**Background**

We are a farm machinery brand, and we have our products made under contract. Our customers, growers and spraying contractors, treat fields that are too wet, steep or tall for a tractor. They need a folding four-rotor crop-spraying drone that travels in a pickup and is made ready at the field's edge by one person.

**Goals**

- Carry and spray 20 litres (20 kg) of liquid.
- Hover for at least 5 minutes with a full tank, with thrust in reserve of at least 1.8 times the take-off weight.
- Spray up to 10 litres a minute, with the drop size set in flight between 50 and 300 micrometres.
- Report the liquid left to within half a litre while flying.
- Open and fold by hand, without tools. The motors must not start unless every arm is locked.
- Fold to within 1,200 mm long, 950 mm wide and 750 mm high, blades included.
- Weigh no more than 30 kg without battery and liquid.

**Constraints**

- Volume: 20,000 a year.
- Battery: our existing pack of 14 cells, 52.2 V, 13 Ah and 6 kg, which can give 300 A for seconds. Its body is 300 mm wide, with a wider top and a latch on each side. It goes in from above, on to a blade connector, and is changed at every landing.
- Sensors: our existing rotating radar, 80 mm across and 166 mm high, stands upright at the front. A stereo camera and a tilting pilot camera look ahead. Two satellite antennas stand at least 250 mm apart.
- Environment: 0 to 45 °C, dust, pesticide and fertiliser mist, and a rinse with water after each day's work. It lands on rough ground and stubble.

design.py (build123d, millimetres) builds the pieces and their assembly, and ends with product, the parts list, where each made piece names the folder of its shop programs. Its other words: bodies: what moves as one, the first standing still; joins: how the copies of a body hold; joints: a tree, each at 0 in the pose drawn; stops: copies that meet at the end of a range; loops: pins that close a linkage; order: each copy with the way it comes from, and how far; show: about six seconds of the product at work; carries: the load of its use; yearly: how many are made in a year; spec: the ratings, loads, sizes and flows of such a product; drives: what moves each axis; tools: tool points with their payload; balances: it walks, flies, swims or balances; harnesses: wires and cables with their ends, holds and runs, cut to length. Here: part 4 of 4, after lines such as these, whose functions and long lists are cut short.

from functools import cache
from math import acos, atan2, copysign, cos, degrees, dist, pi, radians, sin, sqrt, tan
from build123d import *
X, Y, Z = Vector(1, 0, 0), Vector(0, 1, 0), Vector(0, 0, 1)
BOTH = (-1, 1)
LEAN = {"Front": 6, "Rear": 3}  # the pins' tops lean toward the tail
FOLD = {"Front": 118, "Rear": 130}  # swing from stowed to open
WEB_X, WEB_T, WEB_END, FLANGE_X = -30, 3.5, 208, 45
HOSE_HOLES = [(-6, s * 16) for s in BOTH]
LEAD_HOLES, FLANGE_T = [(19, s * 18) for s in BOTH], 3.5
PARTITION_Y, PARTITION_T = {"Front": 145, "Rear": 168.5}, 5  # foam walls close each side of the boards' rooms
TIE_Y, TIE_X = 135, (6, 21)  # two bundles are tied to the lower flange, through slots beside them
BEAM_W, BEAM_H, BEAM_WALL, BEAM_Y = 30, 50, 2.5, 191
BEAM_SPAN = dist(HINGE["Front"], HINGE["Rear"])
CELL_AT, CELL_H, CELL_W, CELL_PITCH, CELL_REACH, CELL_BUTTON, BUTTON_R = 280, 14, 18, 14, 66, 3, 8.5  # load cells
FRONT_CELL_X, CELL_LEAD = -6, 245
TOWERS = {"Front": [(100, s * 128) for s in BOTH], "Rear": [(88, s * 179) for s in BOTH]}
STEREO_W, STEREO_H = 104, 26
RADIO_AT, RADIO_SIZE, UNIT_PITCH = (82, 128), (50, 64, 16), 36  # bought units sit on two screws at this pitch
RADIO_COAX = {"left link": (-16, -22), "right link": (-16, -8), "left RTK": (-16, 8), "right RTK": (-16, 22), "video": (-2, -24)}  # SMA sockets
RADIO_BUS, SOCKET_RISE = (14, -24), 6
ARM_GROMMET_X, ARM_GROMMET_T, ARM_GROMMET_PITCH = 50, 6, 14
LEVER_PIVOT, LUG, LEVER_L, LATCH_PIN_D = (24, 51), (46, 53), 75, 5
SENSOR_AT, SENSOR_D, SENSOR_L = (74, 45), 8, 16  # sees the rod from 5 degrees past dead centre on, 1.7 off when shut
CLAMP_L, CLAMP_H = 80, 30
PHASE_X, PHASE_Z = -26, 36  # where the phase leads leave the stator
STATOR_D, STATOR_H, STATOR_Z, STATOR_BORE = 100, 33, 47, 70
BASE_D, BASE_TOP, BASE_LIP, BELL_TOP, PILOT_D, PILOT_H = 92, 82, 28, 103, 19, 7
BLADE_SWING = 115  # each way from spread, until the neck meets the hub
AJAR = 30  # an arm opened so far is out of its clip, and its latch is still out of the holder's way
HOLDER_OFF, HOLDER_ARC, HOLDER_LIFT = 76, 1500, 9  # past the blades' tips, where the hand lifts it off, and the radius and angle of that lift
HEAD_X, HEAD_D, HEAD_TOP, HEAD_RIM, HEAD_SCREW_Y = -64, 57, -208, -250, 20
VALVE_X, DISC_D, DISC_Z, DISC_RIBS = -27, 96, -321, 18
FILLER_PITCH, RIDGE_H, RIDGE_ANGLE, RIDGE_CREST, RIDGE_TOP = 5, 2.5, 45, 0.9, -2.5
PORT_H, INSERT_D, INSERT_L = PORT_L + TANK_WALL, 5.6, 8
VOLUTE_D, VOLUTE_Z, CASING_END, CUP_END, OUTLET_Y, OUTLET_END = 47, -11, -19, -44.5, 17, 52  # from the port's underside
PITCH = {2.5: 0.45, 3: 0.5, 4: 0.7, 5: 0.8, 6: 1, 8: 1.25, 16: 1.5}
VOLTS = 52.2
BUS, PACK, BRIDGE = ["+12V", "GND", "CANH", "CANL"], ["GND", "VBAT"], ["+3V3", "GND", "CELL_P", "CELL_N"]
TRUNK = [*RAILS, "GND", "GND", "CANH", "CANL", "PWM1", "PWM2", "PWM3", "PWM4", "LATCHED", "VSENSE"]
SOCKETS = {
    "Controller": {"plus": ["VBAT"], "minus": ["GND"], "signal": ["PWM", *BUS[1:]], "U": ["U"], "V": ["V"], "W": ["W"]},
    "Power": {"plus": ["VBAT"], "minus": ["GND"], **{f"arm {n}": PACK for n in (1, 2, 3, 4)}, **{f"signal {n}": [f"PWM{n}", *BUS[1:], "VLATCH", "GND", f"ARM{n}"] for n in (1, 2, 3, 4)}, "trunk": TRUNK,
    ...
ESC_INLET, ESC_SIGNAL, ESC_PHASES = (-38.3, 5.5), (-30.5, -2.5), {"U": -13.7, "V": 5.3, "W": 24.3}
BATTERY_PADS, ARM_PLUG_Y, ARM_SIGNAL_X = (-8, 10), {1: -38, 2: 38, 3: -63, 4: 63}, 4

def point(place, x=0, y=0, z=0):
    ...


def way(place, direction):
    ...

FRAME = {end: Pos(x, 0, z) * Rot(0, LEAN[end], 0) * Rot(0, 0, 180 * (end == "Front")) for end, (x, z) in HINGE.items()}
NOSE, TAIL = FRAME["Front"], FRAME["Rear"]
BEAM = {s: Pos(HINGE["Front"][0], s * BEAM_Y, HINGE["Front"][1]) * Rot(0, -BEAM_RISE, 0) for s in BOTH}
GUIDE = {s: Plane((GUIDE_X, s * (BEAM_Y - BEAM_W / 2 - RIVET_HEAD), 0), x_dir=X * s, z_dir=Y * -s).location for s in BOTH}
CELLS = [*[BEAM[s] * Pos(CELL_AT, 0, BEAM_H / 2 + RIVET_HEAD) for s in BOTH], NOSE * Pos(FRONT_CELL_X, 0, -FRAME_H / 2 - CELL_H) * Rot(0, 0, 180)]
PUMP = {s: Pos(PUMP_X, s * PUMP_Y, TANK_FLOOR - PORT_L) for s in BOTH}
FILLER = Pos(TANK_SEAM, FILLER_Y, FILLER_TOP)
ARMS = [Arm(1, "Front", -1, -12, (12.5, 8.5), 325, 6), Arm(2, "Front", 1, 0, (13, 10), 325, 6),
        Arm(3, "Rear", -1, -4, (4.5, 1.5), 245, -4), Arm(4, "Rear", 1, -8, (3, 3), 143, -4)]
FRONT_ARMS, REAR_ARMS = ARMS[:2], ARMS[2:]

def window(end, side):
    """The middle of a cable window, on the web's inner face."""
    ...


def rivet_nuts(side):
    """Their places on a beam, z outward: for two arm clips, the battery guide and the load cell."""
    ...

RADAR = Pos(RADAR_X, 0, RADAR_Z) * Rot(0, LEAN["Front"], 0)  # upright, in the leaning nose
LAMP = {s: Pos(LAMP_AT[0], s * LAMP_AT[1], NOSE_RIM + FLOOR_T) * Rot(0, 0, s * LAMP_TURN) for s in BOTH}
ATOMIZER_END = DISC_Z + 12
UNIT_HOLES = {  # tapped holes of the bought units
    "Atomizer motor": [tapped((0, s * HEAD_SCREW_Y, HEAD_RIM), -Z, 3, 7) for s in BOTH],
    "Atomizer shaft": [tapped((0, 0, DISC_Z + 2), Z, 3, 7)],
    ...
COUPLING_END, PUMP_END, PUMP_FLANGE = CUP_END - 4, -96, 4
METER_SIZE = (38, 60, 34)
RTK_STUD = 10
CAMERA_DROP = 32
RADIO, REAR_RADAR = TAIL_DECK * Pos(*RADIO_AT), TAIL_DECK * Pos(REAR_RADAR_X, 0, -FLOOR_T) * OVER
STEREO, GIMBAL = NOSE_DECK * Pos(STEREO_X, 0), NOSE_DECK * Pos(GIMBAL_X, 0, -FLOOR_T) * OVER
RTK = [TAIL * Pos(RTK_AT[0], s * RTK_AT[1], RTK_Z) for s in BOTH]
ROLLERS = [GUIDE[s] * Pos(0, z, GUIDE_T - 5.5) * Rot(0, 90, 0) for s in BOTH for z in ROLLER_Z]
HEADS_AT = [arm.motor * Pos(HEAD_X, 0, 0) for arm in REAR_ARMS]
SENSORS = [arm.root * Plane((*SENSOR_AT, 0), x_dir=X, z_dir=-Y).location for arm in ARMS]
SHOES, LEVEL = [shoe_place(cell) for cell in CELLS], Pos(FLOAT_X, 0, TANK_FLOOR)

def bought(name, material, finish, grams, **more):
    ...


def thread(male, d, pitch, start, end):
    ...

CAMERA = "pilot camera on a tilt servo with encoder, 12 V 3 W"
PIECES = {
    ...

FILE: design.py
    "Radio module": bought("radio link and RTK receiver module 12 V 6 W", "aluminium", "aluminium", 90),
    "Stereo camera": bought("stereo camera module 12 V 3 W", "aluminium", "black plastic", 85), "Lamp": bought("LED spot lamp module 12 V 6 W", "aluminium", "#33363a plastic", 50),
    "Camera gimbal": bought(CAMERA, "PC", "black plastic", 45), "Pilot camera": bought(CAMERA, "PC", "black plastic", 30),
}
for name, holes in UNIT_HOLES.items():
    PIECES[name]["threads"] = [thread(False, h["tap"], PITCH[h["tap"]], h["at"], Vector(h["at"]) + Vector(h["along"]) * h["tap_depth"]) for h in holes]


def each(name, count):
    return [f"{name}-{k + 1}" for k in range(count)]


def of(n, *names, count=1):
    """The copies of the n-th arm, pump or side, which has count of each."""
    return [f"{name}-{(n - 1) * count + k + 1}" for name in names for k in range(count)]


def blades_of(arm, piece="propeller blade"):
    return of((arm.n + 1) // 2, f"{'CCW' if arm.hand > 0 else 'CW'} {piece}", count=2)


BODIES, JOINS, JOINTS, STOPS, LOOPS, DRIVES = {"frame": ["Front frame-1"]}, [], [], [], [], []


def hinge(name, on, copies, place, axis=Z, **words):
    BODIES[name] = copies
    JOINTS.append({"name": name, "type": "hinge", "on": on, "moves": name, "at": point(place), "axis": way(place, axis), **words})


def drive(joint, by, rated, peak, rpm):
    DRIVES.append({"joint": joint, "by": by, "rated": rated, "peak": peak, "speed": 6 * rpm})


def join(how, n, *pairs):
    JOINS.extend([*of(n, *names), how] for names in pairs)


REAR_OPEN, FRONT_OPEN, OPEN = ({f"{arm.name} arm": FOLD[arm.end] for arm in arms} for arms in (REAR_ARMS, FRONT_ARMS, REAR_ARMS + FRONT_ARMS))
SPREAD = {f"{arm.name} {which} blade": angle for arm in ARMS for which, angle in zip(("inner", "outer"), arm.spread)}

for arm in ARMS:
    n, (limb, lever, rod, rotor, holder) = arm.n, (f"{arm.name} {word}" for word in ("arm", "latch lever", "latch rod", "rotor", "blade holder"))
    if arm.end == "Front":
        hanging = of(n, "Link antenna") + ["Long strap-1"] * (n == 2)
    else:
        hanging = of(n - 2, "Strap", "Stalk boot", "Ear clamp", "Atomizer stalk", "Atomizer motor") + of(n - 2, "Atomizer screw", "Boot spacer", count=2)
    hinge(limb, "frame", [*of(n, "Arm root", "Lug pin", "Arm tube", "Arm grommet", "Tube plug", "Root screw", "Latch plunger", "Latch sensor", "Controller sink", "Thermal pad", "Controller board", "Controller potting",
                              "Controller saddle", "Left guard", "Right guard", "Motor base", "Motor stator", "Wave washer", "Circlip"),
                          *of(n, "Hinge bush", "Motor clamp", "Guard screw", "Hanger screw", "Bearing outer ring", count=2),
                          *of(n, "Controller screw", "Saddle screw", "Motor screw", count=4), *hanging], arm.root, range=[0, FOLD[arm.end]], holds_by=of(n, "Arm clip", "Arm tube"),
          **({"after": REAR_OPEN} if arm.end == "Front" else {}))
    hinge(lever, "frame", of(n, "Latch lever"), arm.lever, range=[0, arm.throw])
    hinge(rod, limb, of(n, "Latch rod", "Latch barrel"), arm.rod)
    LOOPS.append({"between": [rod, lever], "at": point(arm.lever, LEVER_L), "axis": way(arm.root, Z)})
    STOPS.append({"joint": limb, "at": FOLD[arm.end], "between": [f"Arm root-{n}", f"{arm.end} frame-1"]})
    hinge(rotor, limb, [*of(n, "Motor shaft", "Bearing spacer", "Retainer washer", "Retainer screw", "Motor bell", "Rotor ring", "Rotor magnets", "Motor fan", "Hub seat", "Hub yoke", "Hub cap"),
                        *of(n, "Bearing inner ring", "Pivot sleeve", "Blade bolt", count=2), *of(n, "Hub screw", "Friction washer", count=4)], arm.motor * Pos(0, 0, STATOR_Z), Z * arm.hand, after=OPEN | SPREAD)
    for k, which in enumerate(("inner", "outer")):
        blade, core = blades_of(arm)[k], blades_of(arm, "blade core")[k]
        JOINS.append([blade, core, "overmould"])
        hinge(f"{arm.name} {which} blade", rotor, [blade, core], arm.blades[k], Z * -BOTH[k] * arm.hand, range=[0, arm.spread[k] + BLADE_SWING], after=OPEN, holds_by=[of(n, "Friction washer", count=4)[2 * k], blade])
    BODIES[holder] = of(n, "Blade holder")
    JOINTS.append({"name": holder, "type": "turn-slide", "on": limb, "moves": holder, "at": point(arm.tube, HOLDER_ARC), "axis": way(arm.tube, -X), "about": way(arm.tube, Y),
                   "range": {"slide": [0, arm.holder_at - HOLDER_OFF], "turn": [0, HOLDER_LIFT]}, "after": REAR_OPEN | {limb: AJAR, f"{holder}.slide": arm.holder_at - HOLDER_OFF}, "loose": True})
    drive(rotor, of(n, "Motor stator", "Rotor magnets"), 12, 18, 2500)
    join("glue", n, ("Arm tube", "Arm root"), ("Controller saddle", "Arm tube"), ("Thermal pad", "Controller sink"), ("Motor stator", "Motor base"), ("Rotor magnets", "Rotor ring"),
         ("Rotor ring", "Motor bell"), ("Latch sensor", "Arm root"), ("Controller potting", "Controller sink"))
    join("press", n, ("Lug pin", "Arm root"), ("Latch plunger", "Arm root"), ("Motor shaft", "Motor bell"), ("Hub cap", "Hub yoke"), ("Arm grommet", "Arm tube"), ("Tube plug", "Arm tube"))
    JOINS += [[f"Lever pin-{n}", f"{arm.end} frame-1", "press"], [f"Web grommet-{n}", f"{arm.end} frame-1", "snap"], *[[clamp, f"Arm tube-{n}", "glue"] for clamp in of(n, "Motor clamp", count=2)]]
    # The bushes are drawn at their nominal size; the seats are H7/s6
    JOINS += [*[[bush, f"Arm root-{n}", "press"] for bush in of(n, "Hinge bush", count=2)], [f"Bearing outer ring-{2 * n}", f"Motor base-{n}", "press"]]

for n, (side, arm) in enumerate(zip(("left", "right"), REAR_ARMS), 1):
    hinge(f"{side} atomizer", f"{arm.name} arm", of(n, "Atomizer shaft", "Atomizer disc", "Disc cover", "Disc screw"), HEADS_AT[n - 1] * Pos(0, 0, ATOMIZER_END), -Z)
    # Its 120 W fling 6 L/min at 6,200 rpm for coarse drops, 3 L/min at 9,700, and 1.3 L/min at 15,000 for the finest
    drive(f"{side} atomizer", of(n, "Atomizer motor", "Atomizer shaft"), 0.15, 0.35, 15000)
    hinge(f"{side} pump", "frame", of(n, "Pump rotor", "Pump impeller", "Impeller magnet", "Impeller bush"), PUMP[arm.side] * Pos(0, 0, COUPLING_END), -Z)
    drive(f"{side} pump", of(n, "Pump motor", "Pump rotor"), 0.1, 0.25, 7000)
    join("weld", n, ("Disc cover", "Atomizer disc"))
    JOINS += [[f"Pump port-{n}", "Tank-1", "weld"], *[[insert, f"Pump port-{n}", "press"] for insert in of(n, "Port insert", count=2)]]
    join("clamp", n, ("Ear clamp", "Stalk boot"))
    join("press", n, ("Stalk boot", "Atomizer stalk"), ("Catch pin", "Battery guide"))
    join("overmould", n, ("Pump impeller", "Impeller magnet"), ("Pump impeller", "Impeller bush"))
    join("magnet", n, ("Impeller magnet", "Pump rotor"))  # they turn as one, coupled through the cup's wall without touching
    JOINS.append([f"Strap-{n}", f"Arm tube-{arm.n}", "tie"])  # the straps close on their own hooks

for n, place in enumerate(ROLLERS, 1):
    hinge(f"guide roller {n}", "frame", of(n, "Guide roller"), place)
    JOINS.append([f"Roller pin-{n}", f"Battery guide-{(n + 2) // 3}", "press"])

BEAMS = {-1: "Left beam-1", 1: "Right beam-1"}
RIVETS = {s: of(n, "Rivet nut", count=len(rivet_nuts(s))) for n, s in enumerate(BOTH, 1)}
JOINS += [[nut, BEAMS[s], "stake"] for s in BOTH for nut in RIVETS[s]]
JOINS += [[beam, f"{end} frame-1", "glue"] for beam in BEAMS.values() for end in FRAME]
JOINS += [["Radar collar-1", "Radar-1", "press"], *[[wall, f"{end} frame-1", "glue"] for end, name in zip(FRAME, ("Nose", "Tail")) for wall in each(f"{name} partition", 2)]]

hinge("radar scanner", "frame", ["Radar scanner-1"], NOSE * RADAR * Pos(0, 0, 35))
drive("radar scanner", ["Radar-1", "Radar scanner-1"], 0.03, 0.08, 900)
hinge("camera tilt", "frame", ["Pilot camera-1"], GIMBAL * Pos(0, 0, CAMERA_DROP), -Y, range=[0, 90 + LEAN["Front"]])
drive("camera tilt", ["Camera gimbal-1", "Pilot camera-1"], 0.02, 0.05, 15)
hinge("tank cap", "frame", ["Tank cap-1", "Cap gasket-1", "Vent valve-1"], FILLER, type="screw", pitch=FILLER_PITCH, range=[0, 1080], comes_out=True)
JOINS += [["Long strap-1", "Arm tube-2", "tie"], ["Cap gasket-1", "Tank cap-1", "press"], ["Level switch-1", "Tank-1", "press"], ["Vent valve-1", "Tank cap-1", "snap"]]
JOINS += [[f"Tank shoe-{n}", to, how] for n in (1, 2, 3) for to, how in (("Tank-1", "weld"), (f"Load cell-{n}", "rests"))]
JOINS += [[strap, f"Skid-{n}", "tie"] for n in (1, 2) for strap in of(n, "Road strap", count=2)]


# ---------------------------------------------------------------- order of assembly

def put(copies, place=Pos(), direction=None, travel=80):
    return {"put": [copies] if isinstance(copies, str) else copies} | ({"from": way(place, direction).normalized(), "travel": travel} if direction else {})


def group(name, *steps):
    return {"group": name, "steps": list(steps)}


def from_both_sides(copies, place=Pos(), direction=Y, travel=80):
    """The first half of the copies comes along the direction, the second half against it."""
    half = len(copies) // 2
    return [put(copies[:half], place, -direction, travel), put(copies[half:], place, direction, travel)]


def arm_order(arm):
    n, at, name = arm.n, arm.tube, arm.name
    one = lambda names, direction=None, travel=80: put(of(n, *names.split(", ")), at, direction, travel)
    two, four = (lambda piece: of(n, piece, count=2)), (lambda piece: of(n, piece, count=4))
    bearings = list(zip(two("Bearing outer ring"), two("Bearing inner ring")))
    steps = [group(f"{name} bell", one("Motor bell"), one("Motor shaft", Z), one("Rotor ring", -Z), one("Rotor magnets", -Z)),
             group(f"{name} motor", one("Motor base"), one("Motor stator", Z), put(bearings[1], at, -Z), put(f"@{name} bell", at, Z), one("Bearing spacer", -Z), put(bearings[0], at, -Z),
                   one("Wave washer", -Z), one("Circlip", -Z), one("Retainer washer", -Z), one("Retainer screw", -Z)),
             group(f"{name} latch", one("Latch lever"), one("Latch barrel", Z), put(of(n, "Latch rod"), arm.rod, -X, 12))]
    if arm.end == "Rear":
        spray = lambda names, direction=None: put(of(n - 2, *names.split(", ")), at, direction)
        steps.append(group(f"{name} stalk", spray("Atomizer motor, Atomizer shaft"), spray("Disc cover", -Z), spray("Atomizer disc", -Z), spray("Disc screw", -Z), spray("Atomizer stalk", Z),
                           put(of(n - 2, "Atomizer screw", count=2), at, Z), spray("Ear clamp", Z), spray("Stalk boot", Z), put(of(n - 2, "Boot spacer", count=2), at, -Z, 10)))
    propeller, *fitting = propeller_order(arm)
    steps += propeller
    steps.append(group(f"{name} arm", one("Arm tube"), one("Arm grommet", -X), one("Tube plug", X), one("Arm root", -X), put(of(n, "Root screw"), arm.root, -Y), *from_both_sides(two("Hinge bush"), at, -Z),
                       one("Latch plunger", Z, 30), put(of(n, "Latch sensor"), arm.root, Y, 30),
                       *from_both_sides(two("Motor clamp"), at, -Z), put(f"@{name} motor", at, Z), put(four("Motor screw"), at, -Z),
                       put(f"@{name} stalk" if arm.end == "Rear" else of(n, "Link antenna"), at, -Z), put(two("Hanger screw"), at, -Z, 20),
                       one("Left guard", Y), one("Right guard", -Y), *from_both_sides(two("Guard screw"), at), one("Controller saddle", Z), *fitting))
    steps.append(group(f"{name} controller", one("Controller sink"), one("Thermal pad", Z), one("Controller board", Z), put(four("Controller screw"), at, Z),
                       one("Controller potting") | {"in_place": "poured"}))
    return [*steps, put(f"@{name} arm", arm.root, Y, 160), put(of(n, "Hinge nut"), arm.root, Y), one("Hinge pin", Z), put(f"@{name} latch", arm.root, Y - X), one("Lever pin, Lug pin", Z, 62),
            put(f"@{name} controller", at, -Z, 25), *[{"put": four("Saddle screw")[s + 1:s + 3], "path": [way(at, move) for move in (Y * s * 10, Z * -40, Y * arm.hand * 150)]} for s in BOTH]]


def propeller_order(arm):
    n, at, washers = arm.n, arm.tube, of(arm.n, "Friction washer", count=4)
    moulded = [group(f"{arm.name} {which} blade", put(core), put(blade, at, Z)) for which, core, blade in zip(("inner", "outer"), blades_of(arm, "blade core"), blades_of(arm))]
    stack = (of(n, "Pivot sleeve", count=2), washers[::2], [f"@{shots['group']}" for shots in moulded], washers[1::2], of(n, "Hub yoke"), of(n, "Blade bolt", count=2))
    return [[*moulded, group(f"{arm.name} propeller", put(of(n, "Hub seat")), *[put(layer, at, Z) for layer in stack], put(of(n, "Blade holder"), at, -X, arm.holder_at - 70))],
            *[put(layer, at, Z) for layer in (of(n, "Motor fan"), f"@{arm.name} propeller", of(n, "Hub screw", count=4), of(n, "Hub cap"))]]


def guide_order(n, at):
    return [group(f"guide {n}", put(of(n, "Battery guide")), put(of(n, "Guide roller", count=3), at, Z), put(of(n, "Roller pin", count=3) + of(n, "Catch pin"), at, X)),
            put(f"@guide {n}", at, Z), put(of(n, "Guide screw", count=2), at, Z)]


def beam_order(n, s):
    nuts = [put(nut, BEAM[s] * at, Z, 15) for nut, at in zip(RIVETS[s], rivet_nuts(s))]
    return group(f"beam {n}", put(BEAMS[s]), *nuts, put(of(n, "Beam grommet"), BEAM[s], Z, 15))


def pump_order(n):
    down = lambda *names: put(of(n, *names), direction=Z)
    return group(f"pump {n}", put(of(n, "Pump motor", "Pump rotor")), down("Pump cup"), down("Pump O-ring"), down("Impeller magnet", "Impeller bush"), down("Pump impeller"), down("Pump spindle"), down("Pump casing"),
                 put(of(n, "Pump screw", count=4), direction=Z), down("Port seal"), down("Strainer"))


ORDER = [
    beam_order(1, -1), beam_order(2, 1),
    put("Front frame-1"), put("@beam 1", BEAM[1], X), put("@beam 2", BEAM[1], X), put("Rear frame-1", BEAM[1], X), *from_both_sides(each("Beam screw", 16)),
    put("Flange grommet-1", NOSE, -Z, 15), put(each("Flange grommet", 3)[1:], TAIL, -Z, 15),
    put(each("Skid", 2), Rot(0, sum(LEAN.values()) / 2, 0), -Z), *from_both_sides(each("Leg screw", 4)), *from_both_sides(each("Leg nut", 4), direction=-Y),
    put(each("Foot half", 8)[::2], direction=Z, travel=30), put(each("Foot half", 8)[1::2], direction=-Z, travel=30),
    *[put([screw for k in halves for screw in of(k, "Foot screw", count=2)], direction=up, travel=20) for halves, up in (((1, 3, 5, 7), Z), ((2, 4, 6, 8), -Z))],
    *[put(copies, direction=Y * arm.side) for arm in ARMS for copies in (of(arm.n, "Arm clip"), of(arm.n, "Clip screw", count=2))],
    *guide_order(1, GUIDE[-1]), *guide_order(2, GUIDE[1]),
    put(each("Load cell", 2), BEAM[1], Z), put(each("Cell screw", 4), BEAM[1], Z), put("Load cell-3", NOSE, -Z), put(of(3, "Cell screw", count=2), NOSE, -Z),
    put(of(1, "Web grommet", count=2), NOSE, X), put(of(2, "Web grommet", count=2), TAIL, X), put(each("Nose partition", 2), NOSE, X), put(each("Tail partition", 2), TAIL, X),
    put("Flow meter-1", TAIL, X), put(each("Meter screw", 2), TAIL, -X), put("Battery connector-1", TAIL, Z), put(of(3, "Deck screw", count=2), TAIL, Z), put("Plug gasket-1", TAIL, Z),
    group("tail floor", put("Tail floor-1"), put("Radio module-1", TAIL, Z), put("Rear radar-1", TAIL, -Z), *from_both_sides(each("Tail unit screw", 4), TAIL, Z),
          put(["Power board-1", "Spray board-1"], TAIL, Z), put(each("Board screw", 8), TAIL, Z)),
    put("@tail floor", TAIL, -Z), put(of(2, "Floor screw", count=4), TAIL, -Z),
    group("nose floor", put("Nose floor-1"), put(["Camera gimbal-1", "Pilot camera-1"], NOSE, -Z), put(each("Nose unit screw", 2), NOSE, Z),
          put(["Stereo camera-1", *each("Lamp", 2), "Avionics board-1"], NOSE, Z), put(each("Nose unit screw", 8)[2:], NOSE, -Z), put(of(3, "Board screw", count=4), NOSE, Z)),
    put("@nose floor", NOSE, -Z), put(of(1, "Floor screw", count=4), NOSE, -Z),
    group("radar", put("Radar bracket-1"), put(["Radar-1", "Radar scanner-1"], direction=Z), put(each("Radar screw", 4), direction=-Z)),
    put("@radar", NOSE, Z), put(each("Deck screw", 4), NOSE, Z),
    pump_order(1), pump_order(2), group("cap", put("Tank cap-1"), put("Cap gasket-1", direction=-Z), put("Vent valve-1", direction=-Z)),
    group("tank", put("Tank-1"), *[put(copies, direction=-Z) for copies in (each("Tank shoe", 3) + each("Pump port", 2), each("Port insert", 4), "Level switch-1", "@pump 1", "@pump 2", each("Port screw", 4))],
          put("@cap", direction=Z, travel=14) | {"lead": FILLER_PITCH, "at": point(FILLER)}),
    put("@tank", direction=Z, travel=420), *[put(screw, at, Y, 25) for screw, at in zip(each("Keeper screw", 3), SHOES)],
    *[step for arm in FRONT_ARMS for step in arm_order(arm)],
    {"put": ["Nose cover-1"], "path": [way(NOSE, Z * 60), Z * 200]}, put(each("Nose screw", 2), NOSE, Z), put(of(1, "Tower screw", count=2), NOSE, -Z, 100), put("Radar collar-1", direction=Z, travel=190),
    *[step for arm in REAR_ARMS for step in arm_order(arm)],
    group("tail cover", put("Tail cover-1"), put(each("RTK antenna", 2), TAIL, Z), put(each("Antenna nut", 2), TAIL, -Z)),
    put("@tail cover", TAIL, Z, 110), put(each("Tail screw", 2), TAIL, Z), put(of(2, "Tower screw", count=2), TAIL, -Z, 100),
    {"put": [*each("Strap", 2), "Long strap-1", *each("Road strap", 4)], "in_place": "wound"},
]


# ---------------------------------------------------------------- wiring
# VBAT    52.2 V, 115 A: battery connector to the power board; 28 A on to each speed controller, and three phases to its motor.
# VSPRAY  52.2 V, 8 A behind a 10 A fuse: to the spray board, and over 4 A fuses to the drivers in both pumps and both atomizers.
# Four 100 V converters on the power board give 12 V, 1 A each, and each limits its own current:
# VFLIGHT flight controller and radio; VLAMP both lamps; VRADAR the radar;
# +12V    the cameras, the flight controller's standby, and behind resettable fuses the rear radar and the latch sensors.
# The avionics board sends each throttle as PWM and all else over CAN, and arms the motors only while all four latches are past dead centre.
# The pilot camera's video reaches the radio by coax; the stereo camera reports only distances. The boards' plugs are packed with dielectric gel.
# The rails' currents are those of a loaded hover; the arms' wires are listed at the drives' rated torque, and full thrust draws 300 A for seconds. The battery's own switch and protection board cut every rail.

HARNESSES = []
COLOURS = {"GND": "black", "CANH": "white", "CANL": "blue", "CELL_P": "green", "CELL_N": "white", "LAMP": "black", "FLOW_B": "green",
           "PWM2": "green", "PWM3": "brown", "PWM4": "grey", "LATCHED": "violet", "VSENSE": "pink"}
HOSE_D, TIE_Z = 12, 19


def plug(board, name, n=1, **words):
    return {"board": f"{board} board-{n}", "ref": f"J{list(SOCKETS[board]).index(name) + 1}", "keyed": "label", **words}


def outlet(copy, place, at, out, by="lead", row=Y, **words):
    return {"on": copy, "by": by, "at": point(place, *at), "out": way(place, out), "row": way(place, row), **words}


def hold(place, at, along, **by):
    return {**by, "at": point(place, *at), "along": way(place, along)}


def led(place, *points, side=1):
    """Where the fitter leads a run; side mirrors it."""
    return [point(place, x, side * y, z) for x, y, z in points]


def conductors(nets, amps):
    """Net, pin, colour and current of each; signals carry next to nothing."""
    colours = [COLOURS.get(net, "red" if net[0] in "+V" else "yellow") for net in nets]
    return [(net, str(pin), colour, amps if colour in ("red", "black") else 0.05) for pin, (net, colour) in enumerate(zip(nets, colours), 1)]


def wires(a, b, nets, amps, size="AWG26"):
    return [[net, f"{a}.{pin}", f"{b}.{pin}", f"{size} silicone {colour}", current] for net, pin, colour, current in conductors(nets, amps)]


def cable(a, b, nets, amps, size="0.14 twisted-pair", d=3.9):
    return {"kind": f"{len(nets)}x{size} cable", "d": d, "from": a, "to": b, "cores": [[net, pin, pin, colour, current] for net, pin, colour, current in conductors(nets, amps)]}


def coax(a, b):
    return {"kind": "coax RG178", "d": 1.8, "from": a, "to": b}


def radio_socket(name):
    return outlet("Radio module-1", RADIO, (*RADIO_COAX[name], RADIO_SIZE[2] + SOCKET_RISE), Z, "SMA")


def harness(name, after, ends, runs, **more):
    HARNESSES.append({"name": name[0].upper() + name[1:], "after": after, "ends": ends, "runs": runs, **more})


def tower_tape(end, side, z, angle):
    """Tapes a lead to a floor's tower, which it passes at this angle from +x."""
    (x, y), turn = TOWERS[end][side > 0], Rot(0, 0, side * angle)
    return {"tape": hold(FRAME[end] * Pos(x, y, z) * turn, (8.4, 0, 0), Y, by="tape", on="Nose floor-1" if end == "Front" else "Tail floor-1")}


def unit_lead(board, socket_name, unit_end, amps, *via, after, cover="twisted", size="AWG26", **more):
    """A few wires from a unit to their socket on a board."""
    harness(f"{socket_name} lead", after, {"unit": unit_end, "board": plug(board, socket_name)}, [{"via": ["unit", *via, "board"]} | ({"cover": cover} if cover else {})],
            wires=wires("board", "unit", SOCKETS[board][socket_name], amps, size), **more)


def hose(name, after, start, end, *runs, **more):
    # Each end stops at its fitting's mouth; it goes on over the barb, under a hose nut or an ear clamp
    harness(f"{name} hose", after, {"in": start, "out": end}, runs, cables=[{"kind": "black spiral-reinforced PU hose", "d": HOSE_D, "from": "in", "to": "out"}], **more)


INLINE = {"feed": ((-100, 0, -14), -X, "bullet", "arm"), "throttle": ((-100, 13, -4), -X, "M5 4", "arm"), "phases": ((58, 0, -10), X, "bullet", "phases")}  # from the controller: place, side, kind and harness


def inline(arm, name, half):
    """One half of a sealed plug pair that lies in the tube: -1 on the controller's pigtail, 1 on the harness, where it goes on after threading.
    The bullets are 5.5 mm gold ones for AWG10, in glue-lined sleeves."""
    (x, y, z), side, kind, other = INLINE[name]
    words = {"pitch": 7.5, "mm2": 6, "amps": 80} if kind == "bullet" else {}
    words |= {"mates": f"{arm.name.capitalize()} {other}.{name}"} if half < 0 else {"mates": f"{arm.name.capitalize()} {name} pigtail.{name}", "fitted_in_place": True}
    return outlet(f"Arm tube-{arm.n}", arm.esc, (x, arm.hand * y, z), side * half, kind, after=f"@{arm.name} controller", **words)


def phase_wires(a, b):
    return [[phase, a.format(phase=phase, k=k), f"{b}.{k}", f"AWG10 silicone {colour}", 48] for k, (phase, colour) in enumerate(zip(ESC_PHASES, ("yellow", "blue", "black")), 1)]


def controller_harness(arm):
    """The pigtails are soldered, trimmed and inspected on the bare board, and potted with it."""
    n, step = arm.n, f"Controller board-{arm.n}"
    harness(f"{arm.name} feed pigtail", step, {"feed": inline(arm, "feed", -1), **{name: plug("Controller", name, n) for name in ("plus", "minus")}}, [[name, 70, "feed"] for name in ("plus", "minus")],
            wires=[["VBAT", "plus.1", "feed.2", "AWG10 silicone red", 45], ["GND", "minus.1", "feed.1", "AWG10 silicone black", 45]])
    harness(f"{arm.name} throttle pigtail", step, {"throttle": inline(arm, "throttle", -1), "signal": plug("Controller", "signal", n)}, [["signal", 79, *led(arm.esc, (-42, 0, 2)), "throttle"]],
            wires=wires("signal", "throttle", SOCKETS["Controller"]["signal"], 0.05))
    harness(f"{arm.name} phases pigtail", step, {"phases": inline(arm, "phases", -1), **{phase: plug("Controller", phase, n) for phase in ESC_PHASES}}, [[phase, length, "phases"] for phase, length in zip(ESC_PHASES, (72, 53, 37))],
            wires=phase_wires("{phase}.1", "phases"))
    harness(f"{arm.name} phases", f"Lug pin-{n}", {"stator": outlet(f"Motor stator-{n}", arm.motor, (PHASE_X, 0, PHASE_Z), -Z, pitch=5.4), "phases": inline(arm, "phases", 1)},
            [["stator", 66, *led(arm.motor, (PHASE_X, 0, 20)), "phases"]], wires=phase_wires("stator.{k}", "phases"))

def arm_harness(arm):
    """From the power board round the hinge pin and up the tube; a front arm's comes through the side beam."""
    n, s, h, side, front = arm.n, arm.side, arm.hand, arm.name.split()[1], arm.end == "Front"
    y, lane, signals = abs(ARM_PLUG_Y[n]), TIE_X[not front], SOCKETS["Power"][f"signal {n}"]
    ends = {"power": plug("Power", f"arm {n}", out=way(TAIL, -X)), "bus": plug("Power", f"signal {n}", fitted_in_place=True), "feed": inline(arm, "feed", 1), "throttle": inline(arm, "throttle", 1),
            "latch": outlet(f"Latch sensor-{n}", SENSORS[n - 1], (0, 0, SENSOR_L), Z)}
    holds = {"tie": hold(TAIL, (lane, s * TIE_Y, -TIE_Z), Y * s, tie="Rear frame-1"), "mouth": hold(arm.grommet, (0, -ARM_GROMMET_PITCH / 2, 0), Z, by=f"Arm grommet-{n}"),
             "fan": hold(arm.esc, (-170, h * 3, -2), X)}
    runs = [{"via": ["mouth", 400, "fan"], "cover": "ties"}, ["fan", 60, "feed"], ["fan", 49, "throttle"], ["mouth", 32, "latch"]]
    cables = [cable("bus", "throttle", signals[:4], 0.05)]
    cables[0]["cores"][0][0] += ">PWM"
    sensing = [[net, f"bus.{int(pin) + 4}", f"latch.{pin}", f"AWG28 silicone {colour}", 0.02] for net, pin, colour, _ in conductors(signals[4:], 0.02)]
    if front:
        ends |= {"radio": radio_socket(f"{side} link"), "antenna": outlet(f"Link antenna-{n}", arm.motor, (0, 0, -CLAMP_H), Z),
                 "cell": outlet(f"Load cell-{n}", CELLS[n - 1], (-7, 0, CELL_H / 2), -X), "scale": plug("Avionics", f"cell {n}")}
        holds |= {"rear web": hold(TAIL * window("Rear", s), (0, 0, -1), Z, by=f"Web grommet-{n + 2}"), "beam": hold(BEAM[s], (CELL_LEAD - 55, -s * 3, 0), X),
                  "front web": hold(NOSE * window("Front", -s), (0, 0, -1), Z, by=f"Web grommet-{n}"), "nose": hold(NOSE, (TIE_X[0], -s * TIE_Y, -TIE_Z - 2), Y, tie="Front frame-1")}
        crossing = [275, *led(TAIL, (58, 88, 24), (46, 45, 14), (42, -30, 5), (26, -72, 0), (12, -102, -6))] if s < 0 else [170, *led(TAIL, (74, 98, 26), (56, 76, 14), (28, 80, -1), (12, 102, -6))]
        runs += [["power", 118, *led(TAIL, (14, y + 6, -14), (0, 80, -15), side=s), "tie"], ["bus", 165, *led(TAIL, (72, y + 3, 6), (30, 55, 2), (12, 90, -5), side=s), "tie"], ["radio", *crossing, "tie"],
                 ["tie", 73, *led(TAIL, (0, PARTITION_Y["Rear"], -12), side=s), "rear web"], {"via": ["rear web", 375, *led(BEAM[s], (BEAM_SPAN - 66, -4, 6), (BEAM_SPAN - 110, -4, 8), (CELL_AT + 60, -3, 0), side=s), "beam"], "cover": "ties"}, ["beam", 170, "front web"],
                 ["cell", 95, *led(BEAM[s], (CELL_LEAD, 0, BEAM_H / 2 - 1)), "beam"],
                 {"via": ["front web", 160, *led(NOSE, (8, 198, 2), (20, 224, -2), (2, 252, -5), side=-s), "mouth"], "cover": "braid"}, ["front web", 82, "nose"],
                 ["nose", 165 - 15 * s, *led(NOSE, (14, 100, -14), (55, 40 + 10 * s, -18), side=-s), "scale"], ["fan", 330, *led(arm.motor, (-170, h * 10, 10), (-26, h * 11, 2)), "antenna"]]
        cables += [coax("radio", "antenna"), cable("scale", "cell", BRIDGE, 0.01, "0.08 screened", 3)]
        if s > 0:
            ends |= {"tail trunk": plug("Power", "trunk"), "nose trunk": plug("Avionics", "trunk", fitted_in_place=True)}
            runs += [["tail trunk", 190, *led(TAIL, (88, 36, 18), (40, 62, 8), (17, 92, -3)), "tie"], ["nose", 220, *led(NOSE, (8, -100, -11), (22, -30, -6), (58, 16, -16)), "nose trunk"]]
            cables.append(cable("tail trunk", "nose trunk", TRUNK, 1.3, d=6))
        else:
            ends |= {"video": radio_socket("video") | {"fitted_in_place": True}, "camera": outlet("Camera gimbal-1", GIMBAL, (-3.5, 0, 0), -Z, "solder")}
            runs += [["video", 285, *led(TAIL, (72, 86, 28), (48, 45, 18), (44, -30, 9), (28, -72, 3), (13, -102, -4)), "tie"], ["nose", 240, *led(NOSE, (20, 104, -12), (90, 78, -30), (138, 24, -40)), "camera"]]
            cables.append(coax("video", "camera"))
    else:
        ends |= {"spray": plug("Spray", f"atomizer {n - 2}"), "atomizer": outlet(f"Atomizer motor-{n - 2}", HEADS_AT[n - 3], (0, 0, HEAD_RIM), Z)}
        crossing = [185, *led(TAIL, (68, -132, 16), (68, -92, 10), (38, -82, 0), (23, -104, -6))] if s < 0 else [315, *led(TAIL, (62, -116, 16), (60, -70, 10), (36, 0, -4), (30, 60, 10), (25, 104, -5))]
        runs += [["power", 86, *led(TAIL, (12, y + 14, -14), (17, 108, -13), side=s), "tie"], ["bus", 125, *led(TAIL, (74, y + 6, 4), (40, 86, -4), (26, 108, -10), side=s), "tie"], ["spray", *crossing, "tie"],
                 {"via": ["tie", 172, *led(TAIL, (21, 185, -12), (16, 228, -7), (-10, 252, -7), side=s), "mouth"], "cover": "braid"},
                 ["fan", 555, *led(arm.motor, (-170, h * 13, 3), (-50, h * 12, -6), (-12, h * 5, -24), (-7, 0, -70), (-7, 0, -138), (-18, 0, -170), (-54, 0, -224)), "atomizer"]]
        cables.append(cable("spray", "atomizer", SOCKETS["Spray"][f"atomizer {n - 2}"], 2.3, "0.34", 4.5))
    harness(f"{arm.name} arm", f"Lug pin-{n}", ends, runs, holds=holds, cables=cables,
            wires=[["VBAT", "power.2", "feed.2", "AWG10 silicone red", 45], ["GND", "power.1", "feed.1", "AWG10 silicone black", 45], *sensing])


for arm in ARMS:
    arm_harness(arm)
    controller_harness(arm)

for n, (side, arm) in enumerate(zip(("left", "right"), REAR_ARMS), 1):
    s, h, port_x = arm.side, arm.hand, HOSE_HOLES[0][0]
    hose(f"{side} pump", "@tank", outlet(f"Pump casing-{n}", PUMP[s], (OUTLET_END, OUTLET_Y, VOLUTE_Z), X, "fitting"), outlet("Flow meter-1", TAIL, (*HOSE_HOLES[n - 1], -METER_SIZE[2] / 2), -Z, "fitting"),
         ["in", 503, (183, 10 + s * 34, 184), (262, s * 18, 270), "out"])
    hose(f"{side} atomizer", f"Lug pin-{arm.n}", outlet("Flow meter-1", TAIL, (port_x, s * METER_SIZE[1] / 2, 8), Y * s, "fitting", X), outlet(f"Atomizer motor-{n}", arm.motor, (VALVE_X, 0, HEAD_RIM - 1), Z, "fitting"),
         {"via": ["in", 277, *led(TAIL, (-8, 110, 9), (12, 190, 8), (15, 230, 7), (-10, 252, 7), side=s), "mouth"], "cover": "braid"},
         ["mouth", 960, *led(arm.motor, (-400, -h * 8, 9), (-170, -h * 9, 10), (-40, -h * 12, 5), (0, -h * 3, -28), (4, 0, -80), (4, 0, -140), (-20, 0, -210)), "out"],
         holds={"mouth": hold(arm.grommet, (0, ARM_GROMMET_PITCH / 2, 0), Z, by=f"Arm grommet-{arm.n}")})
    harness(f"{side} RTK coax", "Floor screw-5", {"radio": radio_socket(f"{side} RTK"), "antenna": outlet(f"RTK antenna-{n}", RTK[n - 1], (0, 0, -RTK_STUD), -Z, "SMA", exit=way(TAIL, X))},
            [["radio", *([380, *led(TAIL, (80, 100, 40), (95, 0, 40), (70, -140, 44))] if s < 0 else [145, *led(TAIL, (80, 140, 32), (92, 152, 44), (60, 160, 46))]), "antenna"]], cables=[coax("radio", "antenna")])
    unit_lead("Avionics", f"lamp {n}", outlet(f"Lamp-{n}", NOSE * LAMP[s], (-26, 0, 20), -X), 0.5, 36, "tape", 90, after="Floor screw-1", holds=tower_tape("Front", s, -46, 0))

for name, y in (("plus", BATTERY_PADS[1]), ("minus", -BATTERY_PADS[1])):
    unit_lead("Power", name, outlet("Battery connector-1", TAIL, (16, y, 37), X), 115, 94, *led(TAIL, (52, y, 34)), after="Floor screw-5", cover=None, size="AWG4")
harness("tank leads", "@tank", {**{f"pump {n}": outlet(f"Pump motor-{n}", at, (22, 0, PUMP_END + 20), X, "M8 3", keyed="label") for n, at in enumerate(PUMP.values(), 1)}, "float": outlet("Level switch-1", LEVEL, (0, 0, -14), -Z),
                                **{f"{name} plug": plug("Spray", name) for name in ("pump 1", "pump 2", "level switch")}},
        [["pump 1", 76, "low"], ["pump 2", 76, "low"], ["float", 160, (-45, 0, 135), "low"], {"via": ["low", 468, (222, -8, 184), *led(TAIL, (*LEAD_HOLES[0], -130), (*LEAD_HOLES[0], -28)), "meter", 66, "high"], "cover": "braid"},
         ["high", 72, "pump 1 plug"], ["high", 85, "pump 2 plug"], ["high", 135, *led(TAIL, (70, -100, 24), (96, -140, 12)), "level switch plug"]],
        holds={"low": hold(Pos(), (46, 0, 128), X), "meter": hold(TAIL, (17.5, LEAD_HOLES[0][1], -11), Z, by="glue", on="Flow meter-1"), "high": hold(TAIL, (42, -56, 22), (0.4, -0.9, 0.1))},
        wires=wires("level switch plug", "float", SOCKETS["Spray"]["level switch"], 0.01),
        cables=[cable(f"pump {n} plug", f"pump {n}", SOCKETS["Spray"][f"pump {n}"], 1.6, "0.34", 4.5) for n in (1, 2)])
for board, name, unit_end, amps, length, points in (
        ("Power", "battery bus", outlet("Battery connector-1", TAIL, (16, 22, 38), X), 0.05, 110, [(60, 21, 34), (86, 8, 10)]),
        ("Power", "spray bus", plug("Spray", "bus"), 0.05, 105, [(96, -62, 16), (100, -102, 16)]),
        ("Power", "radio", outlet("Radio module-1", RADIO, (*RADIO_BUS, RADIO_SIZE[2] + SOCKET_RISE), Z, "JST PH 4", X), 0.5, 70, [(102, 86, 14)]),
        ("Power", "rear radar", outlet("Rear radar-1", REAR_RADAR, (-29.6, -30, 10), -X), 0.35, 205, [(*LEAD_HOLES[1], -26), (34, 28, 14), (90, 50, 26)]),
        ("Spray", "flow meter", outlet("Flow meter-1", TAIL, (WEB_X + WEB_T + METER_SIZE[0], -2, 11), X), 0.15, 190, [(40, -8, 12), (60, -34, 14), (80, -80, 16), (96, -124, 6)])):
    unit_lead(board, name, unit_end, amps, length, *led(TAIL, *points), after="Floor screw-5")
unit_lead("Power", "spray supply", plug("Spray", "supply"), 8, 60, after="Floor screw-5", cover="sleeve", size="AWG16")
for name, unit_end, amps, length, points in (
        ("radar", outlet("Radar-1", NOSE * RADAR, (0, 0, 0), -Z), 1, 70, [(116, -14, -26)]),
        ("stereo camera", outlet("Stereo camera-1", STEREO, (-2, 30, STEREO_H), Z), 0.25, 60, []),
        ("gimbal", outlet("Camera gimbal-1", GIMBAL, (0, 0, 0), -Z), 0.25, 50, []),
        ("cell 3", outlet("Load cell-3", CELLS[2], (-7, 0, CELL_H / 2), -X), 0.01, 115, [(14, -10, -38), (*LEAD_HOLES[0], -26), (48, -20, -14)])):
    unit_lead("Avionics", name, unit_end, amps, length, *led(NOSE, *points), after="Deck screw-1")

THRUST = 290  # newtons of one rotor at its peak torque; a loaded hover takes 128 at 1,350 rpm and 8 N m
WORKING = {f"{arm.name} rotor": 1440 for arm in ARMS} | {f"{side} {what}": 2880 for side in ("left", "right") for what in ("atomizer", "pump")} | {"radar scanner": 1080, "camera tilt": 70}


def unfold(arms, opened):
    """The arms come out of their clips, the holders come off, and the arms swing open."""
    slid, lifted = {f"{a.name} blade holder.slide": a.holder_at - HOLDER_OFF for a in arms}, {f"{a.name} blade holder.turn": HOLDER_LIFT for a in arms}
    return [{"move": move, "seconds": seconds} for move, seconds in ((dict.fromkeys(opened, AJAR), 0.3), (slid, 0.3), (lifted, 0.3), (opened, 0.7))]


def as_lists(value):
    """Vectors become lists of numbers."""
    if isinstance(value, dict):
        return {key: as_lists(item) for key, item in value.items()}
    if isinstance(value, (list, tuple, Vector)):
        return [as_lists(item) for item in value]
    return round(value, 5) if isinstance(value, float) else value


product = as_lists({
    "name": "Folding four-rotor crop-spraying drone, 20 L",
    "yearly": 20000,
    "pieces": PIECES, "bodies": BODIES, "joins": JOINS, "joints": JOINTS, "stops": STOPS, "loops": LOOPS, "drives": DRIVES,
    "tools": [{"on": "Tank-1", "at": [-45, 0, 440], "payload_kg": 20}],
    "carries": [{"on": ["Tank-1"], "newtons": 200}],
    "balances": True,
    "order": ORDER, "harnesses": HARNESSES,
    "show": [*unfold(REAR_ARMS, REAR_OPEN), *unfold(FRONT_ARMS, FRONT_OPEN), {"move": SPREAD, "seconds": 0.8}, {"move": WORKING, "seconds": 3, "steady": True}],
    "spec": {"grams": 26000, "size": [1077, None, 670], "volts": VOLTS,  # the mass is without the battery; the width is as the blades are left
             "loads": [{"on": f"Motor base-{arm.n}", "newtons": THRUST, "way": way(arm.motor, Z), "at": point(arm.motor, 0, 0, BASE_TOP)} for arm in ARMS[::2]],
             "flows": [{"of": "water", "bar": 1.1, "in": point(at, 0, 0, PORT_H), "out": point(at, OUTLET_END - 2, OUTLET_Y, VOLUTE_Z), "bore": 5} for at in PUMP.values()]},
})
